Subject: Kick-off, digital metal-gear micro servo

A hobby brand wants a digital metal-gear micro servo for model helicopters and aeroplanes, made under contract and sold in its own name. Its customers break gears in crashes and expect to fit new ones at home. We plan for 20,000 servos a year.

**Fit**
- The servo drops into an existing frame opening of 24 x 12.6 mm. It is held by two 2 mm screws, 29.5 mm apart on the centre line.
- There is 21 mm of room below the mounting face and 15 mm above it, output shaft included.
- Mass is at most 18 g without the lead.
- The output takes the brand's 20-tooth, 4.9 mm horns and their M2.5 screw. Users push horns on with up to 50 N.

**Performance at 6 V**
- Stall torque is 0.29 N m (3 kg cm).
- The running load is 0.75 kg on a 10 mm horn.
- Speed is 500 degrees per second, or 60 degrees in 0.12 s.
- Input power is at most 5.4 W.
- Commanded travel is 95 degrees each way from centre. A full command must not leave the motor stalled against an end stop.

**Electrical**
- Supply is 4.8 to 6 V from the receiver, through a three-way plug of 2.54 mm pitch with the supply in the middle.
- The command is a pulse of 900 to 2,100 microseconds every 20 ms.

**Use and service**
- The servo lives with vibration, grass and coarse dust. Waterproofing is not asked for.
- A customer must be able to change the gears with one small screwdriver and no soldering.
- The brand needs a protected place for its label, at least 8 x 5.5 mm, that shows when the servo is mounted.

Processes and suppliers are open. Please come back with a layout, the load path from horn to frame, and a verdict on each point above.

---

## What the horn does to a 12 mm wide box

Stall torque on a 10 mm horn means 0.29 N m / 0.01 m = 29 N sideways on the shaft's splines. The running load is 0.75 kg x 9.81 x 0.01 m = 0.074 N m, a quarter of stall. So I size for strength at stall and for wear at a quarter of it. The frame opening sets the width: a case of 12.2 mm leaves 0.4 mm in all, and every wheel must turn inside that.

## Motor upright, sensor under the output

I choose a brushed motor 10 mm in diameter, flatted to 8 and 12 long. It gives 2 mN m at stall and 21,000 rpm unloaded. Laid flat, its can, 2.2 mm of shaft and a 9 mm sensor would take 23.2 mm end to end, leaving 0.8 mm of the opening for all walls. It would also need a right-angle gear. Upright, with its flats across the length, it stands beside the sensor and the board. Measured along the case from its middle, the output is at -5.5 mm, the gear pin at 0.8 and the motor at 6.2.

## Four stages on three axes

Output speed is 500 / 6 = 83 rpm, so the ratio may be at most 21,000 / 83 = 252. Three stages would need about 6.2 : 1 each. At module 0.3 that is 7 teeth on 43, and a 12.9 mm pitch circle will not enter a 12.6 mm opening. Four stages do it: 29/7 x 34/8 x 33/9 x 33/9 = 237. The largest wheel is 10.47 mm over its tips.

The compound gears alternate between a fixed pin and the output's own spindle, 6.3 mm apart. The pinions are shifted outward by 0.55 to 0.6 module, which keeps 7 to 9 teeth free of undercut. The wheels are shifted inward by the same amount, so the centres stay standard.

Torque is 2 mN m x 237 x 0.62 = 0.294 N m, allowing 38 % for bridge, lead and gears. Unloaded speed is 21,000 / 237 x 6 = 532 degrees per second.

## Steel where the teeth are slow

At stall the last mesh carries 0.294 / 0.00495 = 59 N, or 63 N along the line of action. On a 2.2 mm face that gives 0.418 x √(63 x 206,000 / (2.2 x 0.363)) = 1,690 MPa at the pitch point. I estimate up to 1,860 elsewhere on the flank. The output gear is therefore case-hardened 16MnCr5 at 58 HRC and its pinion 42CrMo4 at 52 HRC.

The mesh before it sees about 1,120 MPa at the pitch point. The third wheel is 42CrMo4 at 30 HRC, hobbed as sold. The first two wheels and the motor pinion are brass.

A hob cannot cut a pinion that stands against a larger wheel. So each such pinion's blank is turned smaller at its lower end and hobbed right through, and the wheel is pressed on the low teeth there. The output gear carries a stop lug above its teeth, in a hob's way. At 20,000 a year I injection-mould it in metal with its splines, then turn, tap, harden and grind it.

## Keeping side load out of the sensor

The simple layout lets the potentiometer serve as the output's lower bearing. The sums rule that out. The horn load acts 5.75 mm above the middle of the ball bearing, and the lower support is 9.56 mm below it. That support takes 29.4 x 5.75 / 9.56 + 63.2 x 3.95 / 9.56 = 44 N. The second gear's teeth push the spindle mostly the other way, so leaving them out is on the safe side.

I put a phosphor bronze bush in the deck instead. Its pressure is 44 / (1.21 x 1.98) = 18 MPa. A 45 degree cone on the spindle seats in it and takes the push on the horn: 50 N / 0.68 mm² = 73 MPa. Bending at the spindle's root is 44 x 4.3 / 0.373 = about 510 MPa, which is why the spindle is hardened too. Two flats at its end only turn the potentiometer's floating rotor.

The upper bearing is 5 x 8 x 2.5 mm and sees up to 84 N when horn and mesh pull together. I must check that against the static rating of the bearing we buy.

The gear pin is pressed into the deck, and its top stands in the cover. Held only below, it would bend under 63 x 5.2 / 0.174 = 1,900 MPa. With its top held as well, it sees about 63 x 5.2 x 3.65 / (8.85 x 0.174) = 780 MPa.

## A metal middle between two moulded covers

An all-moulded case would suit the volume, but these short teeth overlap little, so the centres must hold. The motor also turns 5.4 W into heat at stall. The middle case is milled from 6061-T6, with all three axes cut in one set-up, and the motor is bonded into it. The two covers are PA6-GF30.

The gear cover's sides thin to just under 0.6 mm beside the second wheel. A lip round the deck holds them out. The mounting tabs are part of this cover, so the upper bearing's load reaches the frame without crossing a joint. The bush's side load crosses from the deck by the lip, and a push on the horn by the four case screws.

## Stopping after the command, before the sensor

The controller's limit is 95 degrees, the stops stand at 105 and the potentiometer ends at 115. I estimate 3.8 degrees of combined tolerance and 3.1 of run-on, 6.9 in all with a 220 degree track. With the 230 degree one used here it is at most 6.9 x 230 / 220 = 7.2, against 10 available. Stops at 102 would leave only 7, and a servo with every tolerance at its limit needs more still. Its error is about 8.3 degrees with the shorter track, and at most 8.3 x 230 / 220 = 8.7 with the longer. At stall the lug presses 65 N on 1.15 mm² of nylon, or 56 MPa.

## Board, lead and label

The board lies under the potentiometer, whose legs are soldered straight into it. It carries a controller on 3.3 V and an H-bridge rated at 1.7 A, against 0.9 A at stall. Two wires run to the motor. Three 1 mm cores leave downward through a soft grommet, squeezed 0.25 mm in its hole in the bottom cover's floor. In the end wall its outer flange would make the servo 24.2 mm long, 0.2 more than the opening, and the lead would bend beyond that. So the floor is raised over a channel 3 mm high, open below and at the lead end. In it the cores turn at a radius of 2.5 mm and lie level with the foot: 3 - 2.5 - 0.5 = 0. The ramp of the gear cover has a recess of 9.7 x 7.2 mm for the label.

## Building it and changing gears

Pin and bush go into the deck first. Potentiometer, motor and wired board follow from below. The gears stack from above, the output slides down until its cone seats, and the gear cover goes on with its bearing. The lead's cores are drawn through the grommet and the bottom cover, and the plug is fitted to them. Then four long screws from below close the case.

For service the horn comes off first, then the same four screws free the gear cover. The bearing slides off the shaft with it, and the output pulls out by hand. The bottom cover is loose meanwhile and has to be held. The lug must point to the lead end with the potentiometer at its centre.

## Check against the brief

- **Frame opening:** met, 23.5 x 12.2 mm with the grommet inside that outline. The lead goes through first and hangs from its open channel while the servo drops in.
- **Mounting screws:** met, with 2.7 mm holes 29.5 apart.
- **Room:** met, 18.7 mm below the face and 13.5 above.
- **Mass:** met, 10.8 fixed + 2.6 output + 1.9 gears + 1.1 rotor = about 16 g.
- **Horn fit:** met, 20 serrations on 4.9 mm and an M2.5 thread.
- **50 N push:** met, 73 MPa on the bush, where drawn phosphor bronze yields at some 300. The output stands off the middle, so the two nearer case screws take 50 x 15.8 / 20.6 / 2 = 19 N each, under 2 MPa on 3.5 mm of thread in the nylon.
- **Stall torque:** 0.294 N m by calculation, 0.291 with the bridge capped; the 62 % is to be tested. The last pinion has almost no margin, 1,860 MPa against an estimated 1,870. The third wheel has as little, at about 1,230. Before release the pinion must be case-hardened like the output gear, and the third wheel hardened too.
- **Running load:** the torque is there. Wear is to be tested, above all on the second wheel, whose brass sees an estimated 690 MPa at stall. What it can bear has still to be worked out; if that is less, this wheel must be steel as well.
- **Speed:** 532 degrees per second without load and before friction; to be tested. Under the running load the motor slows by about a quarter, to 400, so 500 can hold only for a free horn. I ask the brand whether it means that; under load it would take a faster motor, which draws more than 5.4 W at stall unless the bridge limits its current.
- **Power:** 6 V x 0.9 A = 5.4 W at stall, right at the limit and without the controller's 5 mA; to be tested. With them it is 5.43 W, so the program caps the bridge by each servo's measured draw at stall, as motors differ by more than 1 %. At 0.9 A a cap of 99 % gives 0.99 x 5.4 + 0.03 = 5.38 W and leaves 0.291 N m, so the torque must be measured with the cap on.
- **Travel:** met by design, 95 degrees each way. With every tolerance at its limit a stop is still 10 - 8.7 = 1.3 degrees beyond the full command; this is tested on each servo.
- **No stall at a stop:** met by calculation. With every tolerance at its limit the error is at most 8.7 degrees against 10, and each servo's current is tested at full travel. Spare gears are made to the same tolerances, so this holds after a gear change at home too.
- **Supply, plug and command:** plug met, three ways at 2.54 mm with the red core in the middle, and 3 A against 0.9. Supply met, as 4.8 V still leaves 1.5 V above the controller's 3.3. Control to be tested with its software.
- **Vibration and dust:** to be tested. There are close fits and the grommet, but no seal at the shaft or the joints.
- **Gear change:** missed as it stands, and only partly met for the output gear and the three compound gears: no soldering, and one small cross-head driver for the case, but the horn's own screw may need a larger one. Missed for the motor pinion, which is pressed on the shaft of a bonded motor. Horn and case screws must take the same driver. The case screws' 2.2 mm heads have no room for an M2.5 screw's usual recess, so I ask the brand for a horn screw with the small one; whether that can be tightened enough has to be tested. I also ask the brand: may a broken motor pinion mean a new servo?
- **Label:** met, 9.2 x 6.2 mm in a recess 0.2 deep.

Three weak spots lie outside the targets. I estimate 1.0 to 1.8 degrees of free play at the horn, and ask the brand if its helicopters can take that. Running into a stop at full speed may put 125 MPa on the nylon, which breaks at about 110 when moist, so lug and stops need larger faces. Nothing holds the output without power.

Not yet in the model that follows:
- Common driver and the brand's answer on the pinion; these hold up its release.
- Harder last pinion and third wheel, and the larger stop faces; so do these.

design.py (build123d, millimetres) builds the pieces and their assembly, and ends with product, the parts list, where each made piece names the folder of its shop programs. Its other words: bodies: what moves as one, the first standing still; joins: how the copies of a body hold; joints: a tree, each at 0 in the pose drawn; stops: copies that meet at the end of a range; couples: gears, screws, belts and cables; cables: drawn only; order: each copy with the way it comes from, and how far; show: about six seconds of the product at work; stands: false if it is held, hung or bolted down; mounted: what a wall, door or bench holds; yearly: how many are made in a year; spec: the ratings, loads, sizes and flows of such a product; drives: what moves each axis; tools: tool points with their payload; tolerances: datums, sizes and fits that matter, by piece. Part 1 of 2:

FILE: design.py
"""Digital metal-gear micro servo, 3 kg cm at 6 V, with an aluminium middle case."""
import functools
import math
from collections import namedtuple

from build123d import *


# ---- Outside
LENGTH, WIDTH, CORNER = 23.5, 12.2, 0.6
CASE_LENGTH, CASE_WIDTH, CASE_CORNER = 23.2, 12.0, 0.4
FOOT_Z, CASE_Z, DECK_Z, TIP_Z = 0.9, 4.3, 16.4, 32.2
NOTCH, NOTCH_R, FOOT_CORNER, FOOT_EDGE = 2.8, 1.2, 0.5, 0.3
TAB_SPAN, TAB_Z, TAB_TOP, TAB_CORNER = 33.6, 18.7, 21.3, 0.9
TAB_HOLE, TAB_PITCH = 2.7, 29.5  # for 2 mm mounting screws
GABLE_X, EAVE_Z, RIDGE_Z, RIDGE_R, RAMP_ANGLE, RAMP_BLEND, EDGE = -11.5, 24.0, 25.4, 1, 14, 12, 0.3
TURRET_D, TURRET_TOP, TURRET_EDGE, RING_D, RING_DEPTH = 11.8, 27.5, 0.4, 8.5, 0.1
BOSS_D, BOSS_TOP, CAP_D, CAP_TOP, BLEND = 4.7, 26.0, 2.2, 27.7, 0.15
DIMPLE_D, DIMPLE_DEPTH, GATE_D = 1.6, 0.1, 0.9  # the gate breaks off in a dimple of the cap
RECESS_AT, RECESS_SIZE, RECESS_R, RECESS_DEPTH = 13.0, (7.2, 9.7), 0.8, 0.2  # along the ramp from the ridge
LABEL_AT, LABEL_SIZE, LABEL_R, LABEL_T = 13.1, (6.2, 9.2), 0.6, 0.15
DRAFT = 0.6
SLOPE = math.tan(math.radians(DRAFT))

# ---- Axes
OUTPUT_X, CENTRES = -5.5, 6.3
MOTOR_CENTRES = 5.4
PIN_X = OUTPUT_X + CENTRES
MOTOR_X = PIN_X + MOTOR_CENTRES
TRAVEL, OVERTRAVEL = 95, 10  # each way from the centre to the controller's limit, and on from there to a stop
STOP_ANGLE = TRAVEL + OVERTRAVEL  # the lug stops the output before the potentiometer's own ends

# ---- Gear train: four spur stages, 20 degree involute
MODULE = 0.3
Gear = namedtuple("Gear", "teeth shift addendum")  # shift and addendum in modules
MOTOR_PINION, FIRST_WHEEL = Gear(7, 0.6, 0.8), Gear(29, -0.6, 1)
FIRST_PINION, SECOND_WHEEL = Gear(8, 0.55, 0.85), Gear(34, -0.55, 1)
SECOND_PINION, THIRD_WHEEL = Gear(9, 0.55, 0.9), Gear(33, -0.55, 1)
THIRD_PINION, OUTPUT_WHEEL = SECOND_PINION, THIRD_WHEEL
PRESSURE_ANGLE, BACKLASH = 20, 0.01  # each gear's teeth are thinned by half the play of a mesh
FIRST_FACE, SECOND_FACE, THIRD_FACE, OUTPUT_FACE = 0.7, 0.8, 1.5, 2.2
GAP, END_PLAY, FIT, BREAK, LEAD_IN = 0.25, 0.1, 0.05, 0.1, 0.15  # gears and shims lie loose on their axis; each stack has its end play at the top
SMALL_SEAT, LARGE_SEAT, SEAT_PRESS = 2.5, 3.0, 0.03  # a wheel is pressed on the turned-down teeth of its pinion
PIN_BORE, SECOND_BORE, RUN = 1.25, 1.6, 0.04  # the ground pin and spindle are RUN under the bores that turn on them
PIN_D, PIN_LENGTH, PIN_DEPTH, PIN_HOLE = PIN_BORE - RUN, 12, 2.0, 1.191  # pressed in a hole of 3/64 inch; at m6 it is tight in the widest one
SOFT_BAND, HARD_BAND, TRUE_POSITION = [0, 0.02], [0, 0.035], 0.03  # limits of the small bores, soft and hardened, and the zone of their axes
SHIM_D, SHIM_BORE, SHIM_T = 2.8, 1.4, 0.2
TRAY_Z = DECK_Z - 0.2  # the floor under the gears
FIRST_Z = TRAY_Z + SHIM_T
SECOND_Z = FIRST_Z + FIRST_FACE + GAP
THIRD_Z = SECOND_Z + SECOND_FACE + GAP + SHIM_T
OUTPUT_Z = THIRD_Z + THIRD_FACE + 2 * END_PLAY
FIRST_LENGTH = THIRD_Z - SHIM_T - FIT - FIRST_Z
SECOND_LENGTH = OUTPUT_Z - END_PLAY - SECOND_Z
HEEL_D, HEEL_H = 2.2, 0.4  # the second pinion stands on its heel in the bush's cup, which centres it until the spindle is in
THIRD_TEETH, THIRD_LENGTH, THIRD_HUB = OUTPUT_Z + OUTPUT_FACE + BREAK - THIRD_Z, 6.2, 2.3
MOTOR_PINION_Z, MOTOR_PINION_LENGTH, KNURL_PRESS = TRAY_Z - 0.2, 1.4, 0.05  # the motor's shaft is knurled under the pinion

# ---- Output
JOURNAL_D, JOURNAL_TOP, WAIST_D, WAIST_TOP, WAIST_R = 4.98, 28.4, 4.2, 30.0, 0.5
SPLINE_D, SPLINE_ROOT, SPLINE_TEETH, SPLINE_LAND, SPLINE_CHAMFER = 4.9, 4.3, 20, 0.1, 0.25  # V serrations for 20-tooth servo horns
HORN_THREAD, HORN_PITCH, HORN_DRILL, HORN_MOUTH = 2.5, 0.45, 2.05, 2.7  # M2.5 horn screw
HORN_DEPTH, HORN_DRILL_DEPTH = 4.0, 9.0
BEARING_BORE, BEARING_D, BEARING_W, BEARING_Z = 5, 8, 2.5, 24.1  # ball bearing MR85ZZ
SHOULDER_D, SHOULDER_Z = 5.7, BEARING_Z - END_PLAY  # it takes a pull on the horn into the bearing
LUG_R, LUG_ANGLE, LUG_TOP = 5.05, 10, 23.9  # the stop lug's flanks lie LUG_ANGLE each side of its middle
# The output's spindle carries the second gear. Its cone and its pivot run in the deck's bush, which takes all push and side load;
# the flats at its end only turn the potentiometer's floating rotor
BUSH_BORE, BUSH_D, BUSH_LENGTH, BUSH_FLANGE, CUP_D, CUP_DEPTH = 1.25, 2.5, 1.4, 3.2, 2.4, 0.25
CUP_Z = SECOND_Z - HEEL_H
SPINDLE_D, SPINDLE_ROOT, PIVOT_D, SPINDLE_END, FLATS, FLATS_TOP = SECOND_BORE - RUN, 0.2, BUSH_BORE - RUN, 12.3, 0.9, 14.3
FLATS_LIMIT = 0.005  # each way on each flat; they are ground, so that the rotor always grips them

# ---- Inside the gear cover
CHAMBER_R, CHAMBER_TOP, ROOF, ROOF_R = 5.37, 22.75, 1.2, 0.25
REBATE_R = 5.5  # over the deck's lip, and higher round the second wheel
STOP_ROOM_R, STOP_ROOM_TOP, SEAT_D, RELIEF_D, RELIEF_H, SHAFT_HOLE = 5.25, 24.2, 8.1, 6.8, 0.15, 5.2
RIBS, RIB_R, RIB_LEAD, RIB_PRESS = 6, 0.4, 0.5, 0.1  # crush ribs in the bearing seat, tight on the diameter
PINION_ROOM_R, HUB_ROOM_R, SOCKET_D, SOCKET_TOP = 2.1, 1.45, 1.25, 26.7

# ---- Middle case and bottom cover
DECK_T, POCKET_R, POCKET_CORNER, RIB_Z, POT_Z = 1.0, 5.05, 2.5, 13.4, 14.2
CORNER_HOLE, CORNER_HOLES = 2.5, [(x, y) for x in (-2.85, 2.85) for y in (-2.6, 2.6)]  # they clear the corners of the motor's can
TRAY_R, LIP_H = 4.85, 0.7  # the lip round the tray centres the gear cover and holds its thin sides out
SPIGOT_HOLE, SPIGOT_PLAY = 3.5, 0.03  # the motor's boss and the potentiometer's spigot centre in reamed holes
FLOOR_T, FLOOR_R = 1.1, 0.6
POST_W, POST_T, POST_ANGLE = 1.4, 0.9, 45
KEY_R, KEY_W, KEY_DEPTH = 4.8, 2.4, 0.8  # a key of the bottom cover stands in a rebate beyond the motor
PAD_SIZE, PAD_R, PAD_T = (6.0, 3.4), 1.0, 2.2  # it parts the motor's tags and is squeezed to 1.6 under the motor's rear boss
SCREW_D, SCREW_LENGTH, SCREW_PITCH, HEAD_D, HEAD_H = 1.4, 19, 0.45, 2.2, 0.55
SCREW_HOLE, PILOT_D, PILOT_ROOF = 1.5, 1.2, 0.8
SCREWS = [(x, y) for x in (-10.3, 10.3) for y in (-4.7, 4.7)]

# ---- Motor, potentiometer, board and lead
CEILING_Z = TRAY_Z - DECK_T
MOTOR_D, MOTOR_FLATS, MOTOR_CORNER, MOTOR_LENGTH, MOTOR_SHAFT, MOTOR_BOSS_H = 10, 8, 0.5, 12, 1.0, 0.6
ARMATURE_D, ARMATURE_LENGTH, TAG_X, TAG_Y, TAG_LENGTH = 6.4, 6, -1.0, 2.5, 1.3
POT_D, POT_H, POT_SPIGOT_H, POT_MOUTH, PEG_D, PEG_H, PEG_Y, LEG_D = 9.0, 2.6, 0.5, 1.6, 1.4, 0.8, -3.4, 0.6
ROTOR_D, ROTOR_H, ROTOR_GRIP = 3.0, 2.0, 0.02  # the acetal rotor grips the flats without play, and lets go at about 10 N
LEDGE_R = POT_D / 2 + FIT  # above the board the pocket is only as wide as the potentiometer; the board lies against that ledge
BOARD_Z, BOARD_T, BOARD_R, BOARD_END, BOARD_CORNER, WIRE_HOLE, LEG_HOLE = 8.5, 0.8, 4.95, 7.5, 0.6, 0.7, 0.9
LEG_HOLES = [(x, 3.0) for x in (-1.8, 0, 1.8)]
LEAD_HOLES = [(-1.2, y) for y in (-1.5, 0, 1.5)]
MOTOR_HOLES = [(6.0, y) for y in (-1.5, 1.5)]
LEAD_D, WIRE_D, LEAD_BENDS, LEAD_RUNS, PLUG_TURN = 1.0, 0.6, (4.5, 8), (3.5, 4), 45
GROMMET_WALL, GROMMET_FLANGE, GROMMET_SQUEEZE = 0.7, 0.6, 0.25  # its hole in the bottom cover squeezes the grommet onto the lead
NECK_W, NECK_H = 3 * LEAD_D + 2 * GROMMET_WALL, LEAD_D + 2 * GROMMET_WALL
CHANNEL_H, LEAD_TURN = 3.0, 2.5  # under the raised floor the cores turn to the lead end and lie level with the foot
GROMMET_X, GROMMET_Z, LEAD_Z = OUTPUT_X - 0.7, CHANNEL_H + FLOOR_T, CHANNEL_H - LEAD_TURN
PLUG_SIZE, PLUG_PITCH = (14, 7.9, 2.6), 2.54  # three-way receiver plug for 0.64 square pins

UP, DOWN = (Align.CENTER, Align.CENTER, Align.MIN), (Align.CENTER, Align.CENTER, Align.MAX)
RAMP = Plane((OUTPUT_X, 0, RIDGE_Z), x_dir=Vector(1, 0, 0).rotate(Axis.Y, RAMP_ANGLE), z_dir=Vector(0, 0, 1).rotate(Axis.Y, RAMP_ANGLE))


def tip_d(gear):
    return MODULE * (gear.teeth + 2 * gear.addendum + 2 * gear.shift)


def root_d(gear):
    return MODULE * (gear.teeth - 2.5 + 2 * gear.shift)


def point_length(d):
    """Length of the point of a 118 degree drill."""
    return d / 2 / math.tan(math.radians(59))


def polar(r, angle):
    return r * math.cos(angle), r * math.sin(angle)


@functools.cache
def gear_outline(gear):
    """Involute teeth, one of them on +X."""
    alpha = math.radians(PRESSURE_ANGLE)
    pitch_r, root, tip = MODULE * gear.teeth / 2, root_d(gear) / 2, tip_d(gear) / 2
    base = pitch_r * math.cos(alpha)
    thickness = MODULE * (math.pi / 2 + 2 * gear.shift * math.tan(alpha)) - BACKLASH
    involute = lambda a: math.tan(a) - a
    half = lambda r: thickness / (2 * pitch_r) + involute(alpha) - involute(math.acos(min(base / r, 1)))
    foot = root + MODULE / 4  # where the rounded root begins
    start = max(base, foot)
    radii = [start + (tip - start) * (k / 4) ** 1.5 for k in range(5)]
    step = 2 * math.pi / gear.teeth
    with BuildSketch() as outline:
        with BuildLine():
            for a in (k * step for k in range(gear.teeth)):
                for side in (-1, 1):
                    Spline([polar(r, a + side * half(r)) for r in radii])
                    if foot < base:
                        Line(polar(foot, a + side * half(base)), polar(base, a + side * half(base)))
                ThreePointArc(polar(tip, a - half(tip)), polar(tip, a), polar(tip, a + half(tip)))
                ThreePointArc(polar(foot, a + half(start)), polar(root, a + step / 2), polar(foot, a + step - half(start)))
        make_face()
    return outline.sketch


def motor_outline(play, corner):
    with BuildSketch() as outline:
        Circle(MOTOR_D / 2 + play)
        Rectangle(MOTOR_FLATS + 2 * play, MOTOR_D + 1, mode=Mode.INTERSECT)
        fillet([v for v in outline.vertices() if abs(v.Y) > 1], corner)
    return outline.sketch


def pocket_outline(radius, corner=POCKET_CORNER):
    """The room for board and motor: round under the output, the motor's shape at the far end."""
    with BuildSketch() as outline:
        with Locations((OUTPUT_X, 0)):
            Circle(radius)
        with Locations(((OUTPUT_X + MOTOR_X) / 2, 0)):
            Rectangle(MOTOR_X - OUTPUT_X, 2 * radius)
        add(motor_outline(FIT, corner).moved(Location((MOTOR_X, 0))))
    return outline.sketch


def chamber_outline(radius):
    with BuildSketch() as outline:
        SlotCenterToCenter(-2 * OUTPUT_X, 2 * radius)
    return outline.sketch


def sector(radius, angle):
    """A sector that reaches angle each side of -X."""
    with BuildSketch() as outline:
        with BuildLine():
            arc = CenterArc((0, 0), radius, 180 - angle, 2 * angle)
            Polyline(arc @ 1, (0, 0), arc @ 0)
        make_face()
    return outline.sketch


# ---- Case
@functools.cache
def gear_cover_skin():
    ramp_foot = OUTPUT_X + (RIDGE_Z - TAB_TOP) / math.tan(math.radians(RAMP_ANGLE))
    far = TAB_SPAN / 2 + 1
    with BuildPart() as skin:
        with BuildSketch(Plane.XY.offset(DECK_Z)):
            RectangleRounded(TAB_SPAN, WIDTH, TAB_CORNER)
        extrude(amount=RIDGE_Z + 1 - DECK_Z, taper=DRAFT)
        with BuildSketch(Plane.XZ) as side:
            eave = (GABLE_X + (EAVE_Z - TAB_TOP) * SLOPE, EAVE_Z)
            Polygon((-far, DECK_Z), (far, DECK_Z), (far, TAB_TOP), (ramp_foot, TAB_TOP), (OUTPUT_X, RIDGE_Z), eave, (GABLE_X, TAB_TOP), (-far, TAB_TOP), align=None)
            for corner, radius in (((ramp_foot, TAB_TOP), RAMP_BLEND), ((OUTPUT_X, RIDGE_Z), RIDGE_R), (eave, TURRET_EDGE)):
                fillet(side.vertices().sort_by_distance(corner)[0], radius)
        extrude(amount=WIDTH, both=True, mode=Mode.INTERSECT)
        upper = [e for e in skin.edges() if e.bounding_box().min.Z > TAB_TOP - 0.01]
        fillet([e for e in upper if e.bounding_box().size.Y < 1 or abs(e.center().X) > TAB_SPAN / 2 - 0.2], EDGE)
        # Under the tabs only the band that stands on the middle case is left
        with BuildSketch(Plane.XY.offset(DECK_Z)):
            Rectangle(2 * far, WIDTH + 2)
            RectangleRounded(LENGTH, WIDTH + 0.04, CORNER, mode=Mode.SUBTRACT)
        extrude(amount=TAB_Z - DECK_Z, mode=Mode.SUBTRACT)
        # Turret over the bearing, boss over the last pinion, cap over the gear pin
        for x, d, top, edge in ((OUTPUT_X, TURRET_D, TURRET_TOP, TURRET_EDGE), (PIN_X, BOSS_D, BOSS_TOP, EDGE), (PIN_X, CAP_D, CAP_TOP, EDGE / 2)):
            lean = (top - TAB_TOP) * SLOPE / 2
            with BuildSketch(Plane.XZ) as tower:
                Polygon((x, TAB_TOP), (x + d / 2 + lean, TAB_TOP), (x + d / 2 - lean, top), (x, top), align=None)
                fillet(tower.vertices().sort_by_distance((x + d, top))[0], edge)
            revolve(axis=Axis((x, 0, 0), (0, 0, 1)))
        upright = [e for e in skin.edges().filter_by(GeomType.BSPLINE) if e.bounding_box().size.Z > 1]
        cap_foot = [e for e in skin.edges().filter_by(GeomType.CIRCLE).filter_by_position(Axis.Z, BOSS_TOP - 0.01, BOSS_TOP + 0.01) if e.radius < CAP_D / 2]
        fillet(upright + cap_foot, BLEND)
        with Locations((PIN_X, 0, CAP_TOP)):
            Cylinder(DIMPLE_D / 2, DIMPLE_DEPTH, align=DOWN, mode=Mode.SUBTRACT)
            Cylinder(GATE_D / 2, DIMPLE_DEPTH, align=DOWN)
        with Locations((OUTPUT_X, 0, TURRET_TOP - RING_DEPTH)):
            Cylinder(RING_D / 2, 1, align=UP, mode=Mode.SUBTRACT)
        with BuildSketch(RAMP.offset(-RECESS_DEPTH)):
            with Locations((RECESS_AT, 0)):
                RectangleRounded(*RECESS_SIZE, RECESS_R)
        extrude(amount=2 * RECESS_DEPTH, taper=-(RAMP_ANGLE + 6), mode=Mode.SUBTRACT)
        fillet(skin.edges(Select.NEW), BLEND)
        with Locations((-TAB_PITCH / 2, 0, TAB_Z), (TAB_PITCH / 2, 0, TAB_Z)):
            Cylinder(TAB_HOLE / 2, TAB_TOP - TAB_Z, align=UP, mode=Mode.SUBTRACT)
        fillet(skin.edges(Select.LAST).group_by(Axis.Z)[-1], BLEND)
    return skin.part


@functools.cache
def gear_cover_room():
    """All that is hollow in the gear cover."""
    bearing_top, hub_top = BEARING_Z + BEARING_W, THIRD_Z + THIRD_LENGTH + END_PLAY
    with BuildPart() as room:
        extrude(Plane.XY.offset(DECK_Z) * chamber_outline(CHAMBER_R), amount=CHAMBER_TOP - DECK_Z, taper=DRAFT)
        split(bisect_by=RAMP.offset(-ROOF), keep=Keep.BOTTOM)
        roof = room.faces().filter_by(lambda f: f.normal_at().Z > 0.9)
        fillet([e for f in roof for e in f.edges() if e.bounding_box().size.X > 0.1], ROOF_R)
        extrude(Plane.XY.offset(DECK_Z) * chamber_outline(REBATE_R), amount=LIP_H + LEAD_IN)
        with Locations((OUTPUT_X, 0, DECK_Z)):
            Cylinder(REBATE_R, THIRD_Z - DECK_Z, align=UP)
        # The lug swings in a sector whose two flat ends are the stops
        extrude(Plane((OUTPUT_X, 0, CHAMBER_TOP - ROOF_R)) * sector(STOP_ROOM_R, STOP_ANGLE + LUG_ANGLE), amount=STOP_ROOM_TOP - CHAMBER_TOP + ROOF_R)
        # Bearing seat, relief for the inner ring, shaft hole
        with BuildSketch(Plane((OUTPUT_X, 0, 0), x_dir=(1, 0, 0), z_dir=(0, -1, 0))):
            Polygon((0, CHAMBER_TOP), (SEAT_D / 2, CHAMBER_TOP), (SEAT_D / 2, bearing_top),
                    (RELIEF_D / 2, bearing_top), (RELIEF_D / 2, bearing_top + RELIEF_H), (SHAFT_HOLE / 2, bearing_top + RELIEF_H),
                    (SHAFT_HOLE / 2, TURRET_TOP - RING_DEPTH), (0, TURRET_TOP - RING_DEPTH), align=None)
        revolve(axis=Axis((OUTPUT_X, 0, 0), (0, 0, 1)))
        with Locations((OUTPUT_X, 0, BEARING_Z + RIB_LEAD)), PolarLocations((BEARING_D - RIB_PRESS) / 2 + RIB_R, RIBS, start_angle=180 / RIBS):
            Cylinder(RIB_R, BEARING_W - RIB_LEAD, align=UP, mode=Mode.SUBTRACT)
            Cone(RIB_R / 2, RIB_R, RIB_LEAD, align=DOWN, mode=Mode.SUBTRACT)
        # Room for the last pinion and its hub, socket for the gear pin
        with BuildSketch(Plane((PIN_X, 0, 0), x_dir=(1, 0, 0), z_dir=(0, -1, 0))):
            Polygon((0, TAB_TOP), (PINION_ROOM_R, TAB_TOP), (PINION_ROOM_R - 0.02, CHAMBER_TOP - 0.35), (HUB_ROOM_R + 0.03, CHAMBER_TOP + 0.25), (HUB_ROOM_R, hub_top),
                    (SOCKET_D / 2 + LEAD_IN, hub_top), (SOCKET_D / 2, hub_top + LEAD_IN), (SOCKET_D / 2, SOCKET_TOP), (0, SOCKET_TOP), align=None)
        revolve(axis=Axis((PIN_X, 0, 0), (0, 0, 1)))
        for x, y in SCREWS:  # the pilot holes core the corners up to the roof
            with Locations((x, y, DECK_Z)):
                Cylinder(PILOT_D / 2, (EAVE_Z if x < 0 else TAB_TOP) - PILOT_ROOF - DECK_Z, align=UP)
                Cone(SCREW_HOLE / 2, PILOT_D / 2, 0.3, align=UP)
    return room.part


def make_gear_cover():
    with BuildPart() as cover:
        add(gear_cover_skin())
        add(gear_cover_room(), mode=Mode.SUBTRACT)
    return cover.part


def make_middle_case():
    with BuildPart() as case:
        with BuildSketch(Plane.XY.offset(CASE_Z)):
            RectangleRounded(CASE_LENGTH, CASE_WIDTH, CASE_CORNER)
        extrude(amount=DECK_Z - CASE_Z)
        extrude(Plane.XY.offset(DECK_Z) * chamber_outline(REBATE_R - FIT), amount=LIP_H)
        chamfer(case.edges().group_by(Axis.Z)[-1], LEAD_IN)
        extrude(Plane.XY.offset(TRAY_Z) * chamber_outline(TRAY_R), amount=DECK_Z + LIP_H - TRAY_Z, mode=Mode.SUBTRACT)
        # Pockets from below, for board, potentiometer and motor; the rib between the last two holds the gear pin
        extrude(Plane.XY.offset(CASE_Z) * pocket_outline(POCKET_R), amount=BOARD_Z + BOARD_T - CASE_Z, mode=Mode.SUBTRACT)
        chamfer(case.faces().sort_by(Axis.Z)[0].inner_wires()[0].edges(), 2 * BREAK)
        extrude(Plane.XY.offset(CASE_Z) * pocket_outline(LEDGE_R), amount=RIB_Z - CASE_Z, mode=Mode.SUBTRACT)
        with Locations((OUTPUT_X, 0, RIB_Z)):
            Cylinder(LEDGE_R, POT_Z - RIB_Z, align=UP, mode=Mode.SUBTRACT)
        extrude(Plane((MOTOR_X, 0, RIB_Z)) * motor_outline(FIT, POCKET_CORNER), amount=CEILING_Z - RIB_Z, mode=Mode.SUBTRACT)
        with Locations((MOTOR_X, 0, CASE_Z)):
            Cylinder(KEY_R, KEY_DEPTH, align=UP, mode=Mode.SUBTRACT)
            with Locations(*CORNER_HOLES):
                Cylinder(CORNER_HOLE / 2, CEILING_Z - CASE_Z, align=UP, mode=Mode.SUBTRACT)
        for x, y, d in ((OUTPUT_X, 0, BUSH_D), (MOTOR_X, 0, SPIGOT_HOLE), (OUTPUT_X, PEG_Y, SCREW_HOLE)):
            with Locations((x, y, TRAY_Z)):
                Cylinder(d / 2, TRAY_Z - POT_Z, align=DOWN, mode=Mode.SUBTRACT)
        with Locations((PIN_X, 0, TRAY_Z)):
            Cylinder(PIN_HOLE / 2, PIN_DEPTH, align=DOWN, mode=Mode.SUBTRACT)
        for x, d in ((PIN_X, PIN_HOLE), (OUTPUT_X, BUSH_D)):
            with Locations((x, 0, TRAY_Z)):
                Cone(d / 2, d / 2 + BREAK, BREAK, align=DOWN, mode=Mode.SUBTRACT)
        with Locations(*[(x, y, CASE_Z) for x, y in SCREWS]):
            Cylinder(SCREW_HOLE / 2, DECK_Z - CASE_Z, align=UP, mode=Mode.SUBTRACT)
    return case.part


@functools.cache
def bottom_cover_skin():
    inset = 2 * (CASE_Z - FOOT_Z) * SLOPE
    with BuildPart() as skin:
        with BuildSketch(Plane.XY.offset(CASE_Z)):
            RectangleRounded(LENGTH, WIDTH, CORNER)
        extrude(amount=FOOT_Z - CASE_Z, taper=DRAFT)
        # The foot leaves a notch at each corner for a screw's head
        with BuildSketch(Plane.XY.offset(FOOT_Z)) as foot:
            Rectangle(LENGTH - inset, WIDTH - 2 * NOTCH)
            Rectangle(LENGTH - 2 * NOTCH, WIDTH - inset)
            in_notch = lambda v: abs(v.X) < LENGTH / 2 - 1 and abs(v.Y) < WIDTH / 2 - 1
            fillet([v for v in foot.vertices() if not in_notch(v)], FOOT_CORNER)
            fillet([v for v in foot.vertices() if in_notch(v)], NOTCH_R)
        extrude(amount=-FOOT_Z)
        fillet(skin.edges().group_by(Axis.Z)[0], FOOT_EDGE)
    return skin.part


def make_bottom_cover():
    posts = [Location((OUTPUT_X, 0), 180 + side * POST_ANGLE) for side in (-1, 1)] + [Location((0, 0), side * 90) for side in (-1, 1)]
    with BuildPart() as cover:
        add(bottom_cover_skin())
        extrude(Plane.XY.offset(CASE_Z) * pocket_outline(POCKET_R, FLOOR_R + BREAK), amount=FLOOR_T - CASE_Z, taper=DRAFT, mode=Mode.SUBTRACT)
        fillet(cover.edges().filter_by_position(Axis.Z, FLOOR_T - 0.01, FLOOR_T + 0.01), FLOOR_R)
        # Four posts and the key centre the cover in the middle case; the posts keep the board under its ledge
        with BuildSketch(Plane.XY.offset(FLOOR_T)):
            with Locations(*posts), Locations((POCKET_R - FIT - POST_T / 2 + 0.15, 0)):
                Rectangle(POST_T + 0.5, POST_W + 0.1)
        extrude(amount=CASE_Z - FLOOR_T, taper=DRAFT)
        with BuildSketch(Plane.XY.offset(CASE_Z)):
            with Locations(*posts), Locations((POCKET_R - FIT - POST_T / 2, 0)):
                RectangleRounded(POST_T, POST_W, 0.3)
        extrude(amount=BOARD_Z - END_PLAY - CASE_Z, taper=DRAFT)
        chamfer(cover.edges().group_by(Axis.Z)[-1], LEAD_IN)
        with BuildSketch(Plane((MOTOR_X, 0, CASE_Z))):
            Circle(KEY_R - FIT)
            with Locations((MOTOR_FLATS / 2 + 2 * FIT, 0)):
                Rectangle(KEY_R, KEY_W, align=(Align.MIN, Align.CENTER), mode=Mode.INTERSECT)
        key = extrude(amount=KEY_DEPTH - END_PLAY)
        chamfer(key.edges().filter_by(GeomType.CIRCLE).sort_by(Axis.Z)[-1], LEAD_IN)
        # A raised floor with the lead's channel under it, open below and at the end, and the grommet's hole
        channel_end, wall_x = GROMMET_X + NECK_H / 2, (FLOOR_T - LENGTH) / 2
        with BuildSketch(Plane.XY.offset(FOOT_Z + BREAK)):
            with Locations((wall_x, 0)):
                Rectangle(channel_end + FLOOR_T - wall_x, NECK_W + 2 * FLOOR_T, align=(Align.MIN, Align.CENTER))
        extrude(amount=GROMMET_Z - FOOT_Z - BREAK, taper=DRAFT)
        with BuildSketch(Plane.XY):
            with Locations((channel_end, 0)):
                Rectangle(LENGTH, NECK_W + 2 * FIT, align=(Align.MAX, Align.CENTER))
        extrude(amount=CHANNEL_H, taper=DRAFT, mode=Mode.SUBTRACT)
        with Locations((GROMMET_X, 0, CHANNEL_H)):
            Box(NECK_H - GROMMET_SQUEEZE, NECK_W, 3 * FLOOR_T, mode=Mode.SUBTRACT)
        with Locations(*[(x, y, FOOT_Z) for x, y in SCREWS]):
            Cylinder(SCREW_HOLE / 2, CASE_Z - FOOT_Z, align=UP, mode=Mode.SUBTRACT)
    return cover.part


def grommet_body():
    """A neck in the hole of the raised floor and a flange on top of it, whose underside is at z = 0; the lead runs down through both."""
    with BuildPart() as body:
        Box(NECK_H, NECK_W, FLOOR_T, align=DOWN)
        Box(NECK_H + 2 * GROMMET_FLANGE, NECK_W + 2 * GROMMET_FLANGE, GROMMET_WALL, align=UP)
        fillet(body.edges().filter_by(Axis.Z).group_by(Axis.Z)[-1], GROMMET_FLANGE)
    return body.part


def lead_section():
    with BuildSketch() as section:
        SlotOverall(3 * LEAD_D, LEAD_D, rotation=90)
    return section.sketch


def make_grommet():
    with BuildPart() as grommet:
        add(grommet_body())
        extrude(lead_section(), amount=FLOOR_T + GROMMET_WALL, both=True, mode=Mode.SUBTRACT)
    return grommet.part


def make_label():
    with BuildPart() as label:
        with BuildSketch():
            RectangleRounded(*LABEL_SIZE, LABEL_R)
        extrude(amount=LABEL_T)
    return label.part


def make_insulating_pad():
    with BuildPart() as pad:
        with BuildSketch():
            RectangleRounded(*PAD_SIZE, PAD_R)
        extrude(amount=PAD_T)
    return pad.part


# ---- Gears: each is a turned blank, given as (radius, z) from its lower face up, with hobbed teeth
def pinion_blank(gear, seat, seat_top, teeth_top):
    r, tip = (seat + SEAT_PRESS) / 2, tip_d(gear) / 2
    return [(r - BREAK, 0), (r, 2 * BREAK), (r, seat_top), (tip, seat_top), (tip, teeth_top)]


FIRST_BLANK = pinion_blank(FIRST_PINION, SMALL_SEAT, FIRST_FACE, FIRST_LENGTH)
SECOND_HEEL = [(HEEL_D / 2 - FIT, -HEEL_H), (HEEL_D / 2, FIT - HEEL_H), (HEEL_D / 2, 0)]
SECOND_BLANK = SECOND_HEEL + pinion_blank(SECOND_PINION, LARGE_SEAT, SECOND_FACE, SECOND_LENGTH)
THIRD_BLANK = pinion_blank(THIRD_PINION, LARGE_SEAT, THIRD_FACE, THIRD_TEETH - 0.3) + [
    (tip_d(THIRD_PINION) / 2 - 0.3, THIRD_TEETH), (THIRD_HUB / 2, THIRD_TEETH), (THIRD_HUB / 2, THIRD_LENGTH - BREAK), (THIRD_HUB / 2 - BREAK, THIRD_LENGTH)]


def pinion(gear, blank, bore, mouth=0):
    bottom, top = blank[0][1], blank[-1][1]
    with BuildPart() as part:
        with BuildSketch(Plane.XZ):
            Polygon((bore / 2, bottom), *blank, (bore / 2, top), align=None)
        revolve()
        extrude(Plane.XY.offset(bottom) * gear_outline(gear), amount=top - bottom, mode=Mode.INTERSECT)
        if mouth:
            with Locations((0, 0, top)):
                Cone(bore / 2, bore / 2 + mouth, mouth, align=DOWN, mode=Mode.SUBTRACT)
    return part.part


def wheel(gear, face, bore):
    with BuildPart() as part:
        extrude(gear_outline(gear), amount=face)
        with Locations((0, 0, face)):
            CounterSinkHole(bore / 2, bore / 2 + BREAK, counter_sink_angle=90)
    return part.part


def make_motor_pinion():
    return wheel(MOTOR_PINION, MOTOR_PINION_LENGTH, MOTOR_SHAFT)


def make_first_wheel():
    return wheel(FIRST_WHEEL, FIRST_FACE, SMALL_SEAT)


def make_second_wheel():
    return wheel(SECOND_WHEEL, SECOND_FACE, LARGE_SEAT)


def make_third_wheel():
    return wheel(THIRD_WHEEL, THIRD_FACE, LARGE_SEAT)


def make_first_pinion():
    return pinion(FIRST_PINION, FIRST_BLANK, PIN_BORE)


def make_second_pinion():
    return pinion(SECOND_PINION, SECOND_BLANK, SECOND_BORE, LEAD_IN)


def make_third_pinion():
    return pinion(THIRD_PINION, THIRD_BLANK, PIN_BORE)


def make_thrust_shim():
    with BuildPart() as shim:
        Cylinder(SHIM_D / 2, SHIM_T, align=UP)
        Hole(SHIM_BORE / 2)
    return shim.part


def make_output_bush():
    """The flange's underside is at z = 0; the spindle's cone stands in the countersink of the cup."""
    r, floor = (BUSH_D + SEAT_PRESS) / 2, CUP_Z - TRAY_Z
    with BuildPart() as bush:
        with BuildSketch(Plane.XZ):
            Polygon((0, -BUSH_LENGTH), (r - BREAK, -BUSH_LENGTH), (r, 2 * BREAK - BUSH_LENGTH), (r, 0), (BUSH_FLANGE / 2, 0),
                    (BUSH_FLANGE / 2, floor + CUP_DEPTH), (0, floor + CUP_DEPTH), align=None)
        revolve()
        with Locations((0, 0, floor)):
            Cylinder(CUP_D / 2, CUP_DEPTH, align=UP, mode=Mode.SUBTRACT)
            CounterSinkHole(BUSH_BORE / 2, SECOND_BORE / 2, counter_sink_angle=90)
    return bush.part


# The output's outline below and above its gear, as (radius, z) at the heights where it stands
SEAT_CONE = [(d / 2, CUP_Z - (SECOND_BORE - d) / 2) for d in (PIVOT_D, SPINDLE_D)]
SPINDLE = [(PIVOT_D / 2 - 2 * BREAK, SPINDLE_END), (PIVOT_D / 2, SPINDLE_END + 3 * BREAK), *SEAT_CONE, (SPINDLE_D / 2, OUTPUT_Z)]
WAIST = [(JOURNAL_D / 2, JOURNAL_TOP), (WAIST_D / 2, JOURNAL_TOP + (JOURNAL_D - WAIST_D) / 2), (WAIST_D / 2, WAIST_TOP - (SPLINE_D - WAIST_D) / 2), (SPLINE_D / 2, WAIST_TOP)]
SHAFT = [(SHOULDER_D / 2, OUTPUT_Z), (SHOULDER_D / 2, SHOULDER_Z), (JOURNAL_D / 2, SHOULDER_Z), *WAIST,
         (SPLINE_D / 2, TIP_Z - 1.5 * SPLINE_CHAMFER), (SPLINE_D / 2 - SPLINE_CHAMFER, TIP_Z)]


def spline_outline():
    """Straight flanks between a land at each tip and each root; the tips stand just outside the shaft, which rounds them."""
    tip, root, step = SPLINE_D / 2 + 0.01, SPLINE_ROOT / 2, 2 * math.pi / SPLINE_TEETH
    tooth = [(tip, -SPLINE_LAND / SPLINE_D), (tip, SPLINE_LAND / SPLINE_D), (root, step / 2 - SPLINE_LAND / SPLINE_ROOT), (root, step / 2 + SPLINE_LAND / SPLINE_ROOT)]
    with BuildSketch() as outline:
        Polygon(*[polar(r, k * step + a) for k in range(SPLINE_TEETH) for r, a in tooth], align=None)
    return outline.sketch


def beside_flats(across):
    """What is cut from a round to leave two flats."""
    with BuildSketch() as sides:
        with GridLocations(across + PIVOT_D, 0, 2, 1):
            Rectangle(PIVOT_D, 2 * PIVOT_D)
    return sides.sketch


def make_output_gear():
    with BuildPart() as output:
        with BuildSketch(Plane.XZ) as outline:
            Polygon((0, SPINDLE_END), *SPINDLE, *SHAFT, (0, TIP_Z), align=None)
            fillet([outline.vertices().sort_by_distance(corner)[0] for corner in WAIST[1:3]], WAIST_R)
            fillet(outline.vertices().sort_by_distance(SPINDLE[-1])[0], SPINDLE_ROOT)
        revolve()
        extrude(Plane.XY.offset(OUTPUT_Z) * gear_outline(OUTPUT_WHEEL), amount=OUTPUT_FACE)
        extrude(Plane.XY.offset(LUG_TOP) * sector(LUG_R, LUG_ANGLE), amount=OUTPUT_Z + OUTPUT_FACE - LUG_TOP)
        with BuildSketch(Plane.XY.offset(TIP_Z)):
            Circle(SPLINE_D)
            add(spline_outline(), mode=Mode.SUBTRACT)
        extrude(amount=WAIST[2][1] - TIP_Z, mode=Mode.SUBTRACT)
        extrude(Plane.XY.offset(FLATS_TOP) * beside_flats(FLATS), amount=SPINDLE_END - FLATS_TOP, mode=Mode.SUBTRACT)
        with Locations((0, 0, TIP_Z)):
            CounterSinkHole(HORN_THREAD / 2, HORN_MOUTH / 2, HORN_DEPTH, counter_sink_angle=90)
            Hole(HORN_DRILL / 2, HORN_DRILL_DEPTH)
        with Locations((0, 0, TIP_Z - HORN_DRILL_DEPTH)):
            Cone(0, HORN_DRILL / 2, point_length(HORN_DRILL), align=DOWN, mode=Mode.SUBTRACT)
    return output.part


def board_outline():
    with BuildSketch() as outline:
        Circle(BOARD_R)
        Rectangle(BOARD_END, 2 * BOARD_R, align=(Align.MIN, Align.CENTER))
        fillet(outline.vertices().group_by(Axis.X)[-1], BOARD_CORNER)
    return outline.sketch


def make_control_board():
    with BuildPart() as board:
        extrude(board_outline(), amount=BOARD_T)
        with Locations(*LEG_HOLES):
            Hole(LEG_HOLE / 2)
        with Locations(*LEAD_HOLES, *MOTOR_HOLES):
            Hole(WIRE_HOLE / 2)
    return board.part


# ---- Bought parts
def make_gear_pin():
    with BuildPart() as pin:
        Cylinder(PIN_D / 2, PIN_LENGTH, align=UP)
        chamfer(pin.edges().filter_by(GeomType.CIRCLE), BREAK)
    return pin.part


def make_bearing_inner_ring():
    with BuildPart() as ring:
        Cylinder(BEARING_BORE / 2 + 0.45, BEARING_W, align=UP)
        Hole(BEARING_BORE / 2)
        chamfer(ring.edges().filter_by(GeomType.CIRCLE).group_by(SortBy.RADIUS)[0], 0.15)
    return ring.part


def make_bearing_outer_ring():
    """With the balls and the two shields."""
    with BuildPart() as ring:
        Cylinder(BEARING_D / 2, BEARING_W, align=UP)
        chamfer(ring.edges().filter_by(GeomType.CIRCLE), 0.15)
        Hole(BEARING_BORE / 2 + 0.48)
        with Locations((0, 0, 0), (0, 0, BEARING_W)):
            Cylinder(BEARING_D / 2 - 0.45, 0.3, mode=Mode.SUBTRACT)
    return ring.part


def make_motor():
    """Can and brush cap; the front face is at z = 0."""
    with BuildPart() as motor:
        extrude(motor_outline(0, MOTOR_CORNER), amount=-MOTOR_LENGTH)
        fillet(motor.edges().group_by(Axis.Z)[-1], 0.4)
        Cylinder((SPIGOT_HOLE - SPIGOT_PLAY) / 2, MOTOR_BOSS_H, align=UP)
        chamfer(motor.edges().group_by(Axis.Z)[-1], 0.2)
        with Locations((0, 0, -MOTOR_LENGTH)):
            Cylinder(1.4, 0.5, align=DOWN)
            with Locations((TAG_X, -TAG_Y), (TAG_X, TAG_Y)):
                Box(0.25, 1.1, TAG_LENGTH, align=DOWN)
        with Locations((0, 0, MOTOR_BOSS_H)):
            Hole(MOTOR_SHAFT / 2 + 0.02, MOTOR_LENGTH + MOTOR_BOSS_H)
        with Locations((0, 0, -1)):  # between the magnets
            Cylinder(ARMATURE_D / 2 + 0.2, MOTOR_LENGTH - 2, align=DOWN, mode=Mode.SUBTRACT)
    return motor.part


def make_motor_rotor():
    with BuildPart() as rotor:
        with Locations((0, 0, -MOTOR_LENGTH)):
            Cylinder(MOTOR_SHAFT / 2, MOTOR_LENGTH + MOTOR_PINION_Z + MOTOR_PINION_LENGTH - CEILING_Z, align=UP)
        chamfer(rotor.edges().group_by(Axis.Z)[-1], BREAK)
        with Locations((0, 0, MOTOR_PINION_Z - CEILING_Z)):  # the knurl that bites into the pinion is drawn plain
            Cylinder((MOTOR_SHAFT + KNURL_PRESS) / 2, MOTOR_PINION_LENGTH - BREAK, align=UP)
        with Locations((0, 0, -1 - FIT)):  # thrust sleeve and commutator
            Cylinder(MOTOR_SHAFT, MOTOR_LENGTH - 2 - 2 * FIT, align=DOWN)
        with BuildSketch(Plane.XY.offset(-2)):  # three wound poles
            Circle(ARMATURE_D / 2)
            with PolarLocations(ARMATURE_D / 2, 3):
                Rectangle(2.4, 0.9, mode=Mode.SUBTRACT)
        extrude(amount=-ARMATURE_LENGTH)
    return rotor.part


def make_potentiometer():
    """Body with spigot, peg and three pointed legs; the face that lies under the deck is at z = 0."""
    with BuildPart() as pot:
        Cylinder(POT_D / 2, POT_H, align=DOWN)
        chamfer(pot.edges().filter_by(GeomType.CIRCLE), 0.3)
        for y, d, height in ((0, BUSH_D - SPIGOT_PLAY, POT_SPIGOT_H), (PEG_Y, PEG_D, PEG_H)):
            with Locations((0, y)):
                Cylinder(d / 2, height, align=UP)
            chamfer(pot.edges().group_by(Axis.Z)[-1], LEAD_IN)
        with Locations(*[(x, y, -POT_H) for x, y in LEG_HOLES]):
            Cylinder(LEG_D / 2, POT_Z - POT_H - BOARD_Z + 0.8, align=DOWN)
        chamfer(pot.edges().group_by(Axis.Z)[0], 2 * BREAK)
        Hole(POT_MOUTH / 2)
        with Locations((0, 0, -POT_H / 2)):  # the rotor floats in its room
            Cylinder(ROTOR_D / 2 + FIT, ROTOR_H + 2 * FIT, mode=Mode.SUBTRACT)
    return pot.part


def make_potentiometer_rotor():
    """The hub that carries the wiper; its hole has two flats."""
    with BuildPart() as rotor:
        with BuildSketch(Plane.XY.offset(-POT_H / 2)):
            Circle(BUSH_BORE / 2)
            add(beside_flats(FLATS - ROTOR_GRIP), mode=Mode.SUBTRACT)
        hole = extrude(amount=ROTOR_H / 2, both=True, mode=Mode.PRIVATE)
        with Locations((0, 0, -POT_H / 2)):
            Cylinder(ROTOR_D / 2, ROTOR_H)
        add(hole, mode=Mode.SUBTRACT)
        with Locations((0, 0, (ROTOR_H - POT_H) / 2)):
            Cone(0, POT_MOUTH / 2 - BREAK, POT_MOUTH / 2 - BREAK, align=DOWN, mode=Mode.SUBTRACT)
    return rotor.part


def make_case_screw():
    with BuildPart() as screw:
        Cylinder(HEAD_D / 2, HEAD_H, align=UP)
        fillet(screw.edges().group_by(Axis.Z)[-1], 0.35)
        Cylinder(SCREW_D / 2, SCREW_LENGTH, align=DOWN)
        chamfer(screw.edges().group_by(Axis.Z)[0], 0.25)
        with BuildSketch(Plane.XY.offset(HEAD_H)):
            Rectangle(1.4, 0.35)
            Rectangle(0.35, 1.4)
        extrude(amount=-0.45, mode=Mode.SUBTRACT)
    return screw.part


def make_plug():
    """Shell with its three crimped contacts; the lead enters at x = 0."""
    length, width, height = PLUG_SIZE
    ways = [(k * PLUG_PITCH, height / 2) for k in (-1, 0, 1)]
    with BuildPart() as plug:
        Box(length, width, height, align=(Align.MIN, Align.CENTER, Align.MIN))
        chamfer(plug.edges().filter_by(Axis.X).group_by(Axis.Z)[0], 0.6)  # the two bevels key the plug
        for plane, size, depth in ((Plane.YZ, 1.7, 2), (Plane.YZ.offset(length), 0.9, -6)):
            with BuildSketch(plane):
                with Locations(*ways):
                    Rectangle(size, size)
            extrude(amount=depth, mode=Mode.SUBTRACT)
        with Locations(*[(0.6 * length, y, height) for y, _ in ways]):  # windows of the contacts' latches
            Box(3, 1.5, 0.4, align=DOWN, mode=Mode.SUBTRACT)
    return plug.part


# ---- The way of the lead: out of the grommet, round two bends on the floor, into the plug
def lead_stations():
    """Places along the middle core, each with its x along the lead."""
    place = Location((-LENGTH / 2 - GROMMET_WALL, 0), 180)
    stations = [place]
    for radius, angle, run in zip(LEAD_BENDS, (-90, PLUG_TURN), LEAD_RUNS):
        centre = math.copysign(radius, angle)
        for _ in range(2):
            place = place * Location((0, centre), angle / 2) * Location((0, -centre))
            stations.append(place)
        place = place * Location((run, 0))
    return stations, place


LEAD_STATIONS, PLUG_PLACE = lead_stations()


def lead_core(k):
    """Core k of three, from its hole in the board to its contact in the plug."""
    (x, y), side, plug_z = LEAD_HOLES[k], k - 1, PLUG_SIZE[2] / 2
    station = lambda place, along, across, z: ["case", [*tuple((place * Location((along, across))).position)[:2], z], list(Plane(place).x_dir)]
    heights = [LEAD_Z, LEAD_Z + 0.1, LEAD_Z + 0.3, plug_z - 0.2, plug_z]
    return [["case", [OUTPUT_X + x, y, BOARD_Z], [0, 0, -1]], *[["case", [GROMMET_X, side * LEAD_D, z], [0, 0, -1]] for z in (GROMMET_Z + GROMMET_WALL, CHANNEL_H)],
            ["case", [GROMMET_X - LEAD_TURN, side * LEAD_D, LEAD_Z], [-1, 0, 0]],
            *[station(place, 0, -side * LEAD_D, z) for place, z in zip(LEAD_STATIONS, heights)], station(PLUG_PLACE, 2, -side * PLUG_PITCH, plug_z)]


def motor_wire(k):
    (x, y), tag_y, tag_z = MOTOR_HOLES[k], (2 * k - 1) * TAG_Y, CEILING_Z - MOTOR_LENGTH - 0.7 * TAG_LENGTH
    return [["case", [OUTPUT_X + x, y, BOARD_Z], [0, 0, -1]], ["case", [OUTPUT_X + x, y, tag_z + 2.4], [0, 0, -1]],
            ["case", [OUTPUT_X + x + 2.4, (y + 2 * tag_y) / 3, tag_z], [1, (tag_y - y) / 4, 0]], ["case", [MOTOR_X + TAG_X - 0.125, tag_y, tag_z], [1, 0, 0]]]

if __name__ == "__main__":
    shim, screw = make_thrust_shim(), make_case_screw()
    assembly = Compound(children=[
        Location((0, 0, 0)) * make_middle_case(),  # Middle case-1
        Location((0, 0, 0)) * make_gear_cover(),  # Gear cover-1
        Location((0, 0, 0)) * make_bottom_cover(),  # Bottom cover-1
        RAMP.location * Location((LABEL_AT, 0, -RECESS_DEPTH)) * make_label(),  # Label-1
        Location((MOTOR_X, 0, FLOOR_T)) * make_insulating_pad(),  # Insulating pad-1
        Location((OUTPUT_X, 0, 0)) * make_output_gear(),  # Output gear-1
        Location((OUTPUT_X, 0, TRAY_Z)) * make_output_bush(),  # Output bush-1
        Location((OUTPUT_X, 0, BEARING_Z)) * make_bearing_inner_ring(),  # Bearing inner ring-1
        Location((OUTPUT_X, 0, BEARING_Z)) * make_bearing_outer_ring(),  # Bearing outer ring-1
        Location((PIN_X, 0, TRAY_Z - PIN_DEPTH)) * make_gear_pin(),  # Gear pin-1
        *[Location((PIN_X, 0, z - SHIM_T)) * shim for z in (FIRST_Z, THIRD_Z)],  # Thrust shim
        Location((PIN_X, 0, FIRST_Z)) * make_first_wheel(),  # First wheel-1
        Location((PIN_X, 0, FIRST_Z)) * make_first_pinion(),  # First pinion-1
        Location((OUTPUT_X, 0, SECOND_Z), 180 / SECOND_WHEEL.teeth) * make_second_wheel(),  # Second wheel-1
        Location((OUTPUT_X, 0, SECOND_Z)) * make_second_pinion(),  # Second pinion-1
        Location((PIN_X, 0, THIRD_Z)) * make_third_wheel(),  # Third wheel-1
        Location((PIN_X, 0, THIRD_Z)) * make_third_pinion(),  # Third pinion-1
        Location((MOTOR_X, 0, CEILING_Z)) * make_motor(),  # Motor-1
        Location((MOTOR_X, 0, CEILING_Z)) * make_motor_rotor(),  # Motor rotor-1
        Location((MOTOR_X, 0, MOTOR_PINION_Z + MOTOR_PINION_LENGTH), (180, 0, 0)) * make_motor_pinion(),  # Motor pinion-1
        Location((OUTPUT_X, 0, POT_Z)) * make_potentiometer(),  # Potentiometer-1
        Location((OUTPUT_X, 0, POT_Z)) * make_potentiometer_rotor(),  # Potentiometer rotor-1
        Location((OUTPUT_X, 0, BOARD_Z)) * make_control_board(),  # Control board-1
        *[Location((x, y, FOOT_Z), (180, 0, 0)) * screw for x, y in SCREWS],  # Case screw
        Location((GROMMET_X, 0, GROMMET_Z)) * make_grommet(),  # Grommet-1
        PLUG_PLACE * make_plug(),  # Plug-1
    ])

MOTOR = "brushed DC motor M10, 8 x 10 x 12, shaft 1 with knurled end, 6 V, 21000 rpm, stall 2 mNm at 0.9 A"
POTENTIOMETER = "servo potentiometer 9 mm, 5k linear, 230 deg, hollow acetal rotor for a shaft with flats 0.9"
BEARING = "ball bearing MR85ZZ, 5 x 8 x 2.5"
STALL = 0.294  # N m at 6 V: 2 mNm through 237 : 1, with 62 % left after bridge, lead and gears
HORN_REACH = 10  # the rated load acts on the horn that the user fits
HORN_PUSH = 50  # N, when a horn is pushed on and screwed down
ABOVE, BELOW = [0, 0, 1], [0, 0, -1]
made = lambda folder, material, finish: {"folder": folder, "material": material, "finish": finish}
hinge = lambda name, x, z: {"name": name, "type": "hinge", "on": "case", "moves": name, "at": [x, 0, z], "axis": ABOVE}
mesh = lambda follows, drive, small, large, between: {"follows": follows, "drive": drive, "ratio": -large.teeth / small.teeth, "between": between}
put = lambda copies, way, travel: {"put": copies, "from": way, "travel": travel}
held = lambda at, d, size: {"at": at, "d": d, "size": size, "position": TRUE_POSITION}

product = {
    "name": "Digital metal-gear micro servo",
    "yearly": 20000,
    "pieces": {
        "Middle case": made("middle_case", "aluminium 6061-T6", "#ff9445 anodised"),
        "Gear cover": made("gear_cover", "PA6-GF30", "#2b2a30 plastic"),
        "Bottom cover": made("bottom_cover", "PA6-GF30", "#2b2a30 plastic"),
        "Label": made("label", "PET", "#101012 plastic"),
        "Insulating pad": made("insulating_pad", "foam", "black foam"),
        "Grommet": made("grommet", "TPE", "black rubber"),
        "Output gear": made("output_gear", "case-hardening steel 16MnCr5", "nickel"),  # teeth, lug and spindle have a case of 58 HRC
        "Output bush": made("output_bush", "phosphor bronze", "bronze"),
        "Thrust shim": made("thrust_shim", "phosphor bronze", "bronze"),
        "Motor pinion": made("motor_pinion", "brass C360", "brass"),
        "First wheel": made("first_wheel", "brass C360", "brass"),
        "Second wheel": made("second_wheel", "brass C360", "brass"),
        "Third wheel": made("third_wheel", "alloy steel 42CrMo4", "steel"),  # cut as sold, at 30 HRC
        "First pinion": made("first_pinion", "alloy steel 42CrMo4", "steel"),
        "Second pinion": made("second_pinion", "alloy steel 42CrMo4", "steel"),
        "Third pinion": made("third_pinion", "alloy steel 42CrMo4", "steel"),
        "Control board": made("control_board", "FR4", "green"),
        "Gear pin": {"bought": "hardened dowel pin 1.21 m6 x 12, ground steel", "material": "hardened steel", "finish": "steel", "grams": 0.11},
        "Bearing inner ring": {"bought": BEARING, "material": "bearing steel", "finish": "steel", "grams": 0.13},
        "Bearing outer ring": {"bought": BEARING, "material": "bearing steel", "finish": "steel", "grams": 0.22},
        "Motor": {"bought": MOTOR, "material": "steel", "finish": "zinc steel", "grams": 2.7},
        "Motor rotor": {"bought": MOTOR, "material": "steel", "finish": "steel", "grams": 1.1},
        "Potentiometer": {"bought": POTENTIOMETER, "material": "PBT", "finish": "#1f4f8f plastic", "grams": 0.3},
        "Potentiometer rotor": {"bought": POTENTIOMETER, "material": "acetal (POM)", "finish": "white plastic", "grams": 0.02},
        "Case screw": {"bought": "thread-forming screw 1.4 x 19, pan head, cross recess PH00", "material": "steel", "finish": "zinc steel", "grams": 0.19,
                       "threads": [{"male": True, "d": SCREW_D, "pitch": -SCREW_PITCH, "from": [0, 0, 0], "to": [0, 0, -SCREW_LENGTH]}]},
        "Plug": {"bought": "servo plug, 3-way, 2.54 pitch, 3 A, with crimp contacts", "material": "PA6", "finish": "black plastic", "grams": 0.35},
    },
    "bodies": {
        "case": ["Middle case-1"],
        "output": ["Output gear-1", "Bearing inner ring-1", "Potentiometer rotor-1"],
        "third gear": ["Third pinion-1", "Third wheel-1"],
        "second gear": ["Second pinion-1", "Second wheel-1"],
        "first gear": ["First pinion-1", "First wheel-1"],
        "rotor": ["Motor rotor-1", "Motor pinion-1"],
    },
    "joins": [
        ["Gear pin-1", "Middle case-1", "press"],
        ["Output bush-1", "Middle case-1", "press"],
        ["Motor-1", "Middle case-1", "glue"],
        ["Potentiometer-1", "Middle case-1", "glue"],
        ["Control board-1", "Potentiometer-1", "solder"],
        ["Bearing outer ring-1", "Gear cover-1", "press"],  # on the crush ribs; the inner ring slides on the output and lifts off with the cover
        ["Label-1", "Gear cover-1", "glue"],
        ["Insulating pad-1", "Bottom cover-1", "glue"],
        ["Grommet-1", "Bottom cover-1", "press"],  # its flange takes a pull on the lead
        ["Potentiometer rotor-1", "Output gear-1", "press"],  # a finger's push: the flats drive, the fit only takes up their play
        ["Third wheel-1", "Third pinion-1", "press"],
        ["Second wheel-1", "Second pinion-1", "press"],
        ["First wheel-1", "First pinion-1", "press"],
        ["Motor pinion-1", "Motor rotor-1", "press"],
    ],
    "joints": [
        {**hinge("output", OUTPUT_X, BEARING_Z), "range": [-TRAVEL, TRAVEL]},
        hinge("third gear", PIN_X, THIRD_Z),
        hinge("second gear", OUTPUT_X, SECOND_Z),  # it runs free on the spindle, which turns with the output
        hinge("first gear", PIN_X, FIRST_Z),
        hinge("rotor", MOTOR_X, CEILING_Z),
    ],
    "stops": [{"joint": "output", "at": side * STOP_ANGLE, "between": ["Output gear-1", "Gear cover-1"]} for side in (-1, 1)],
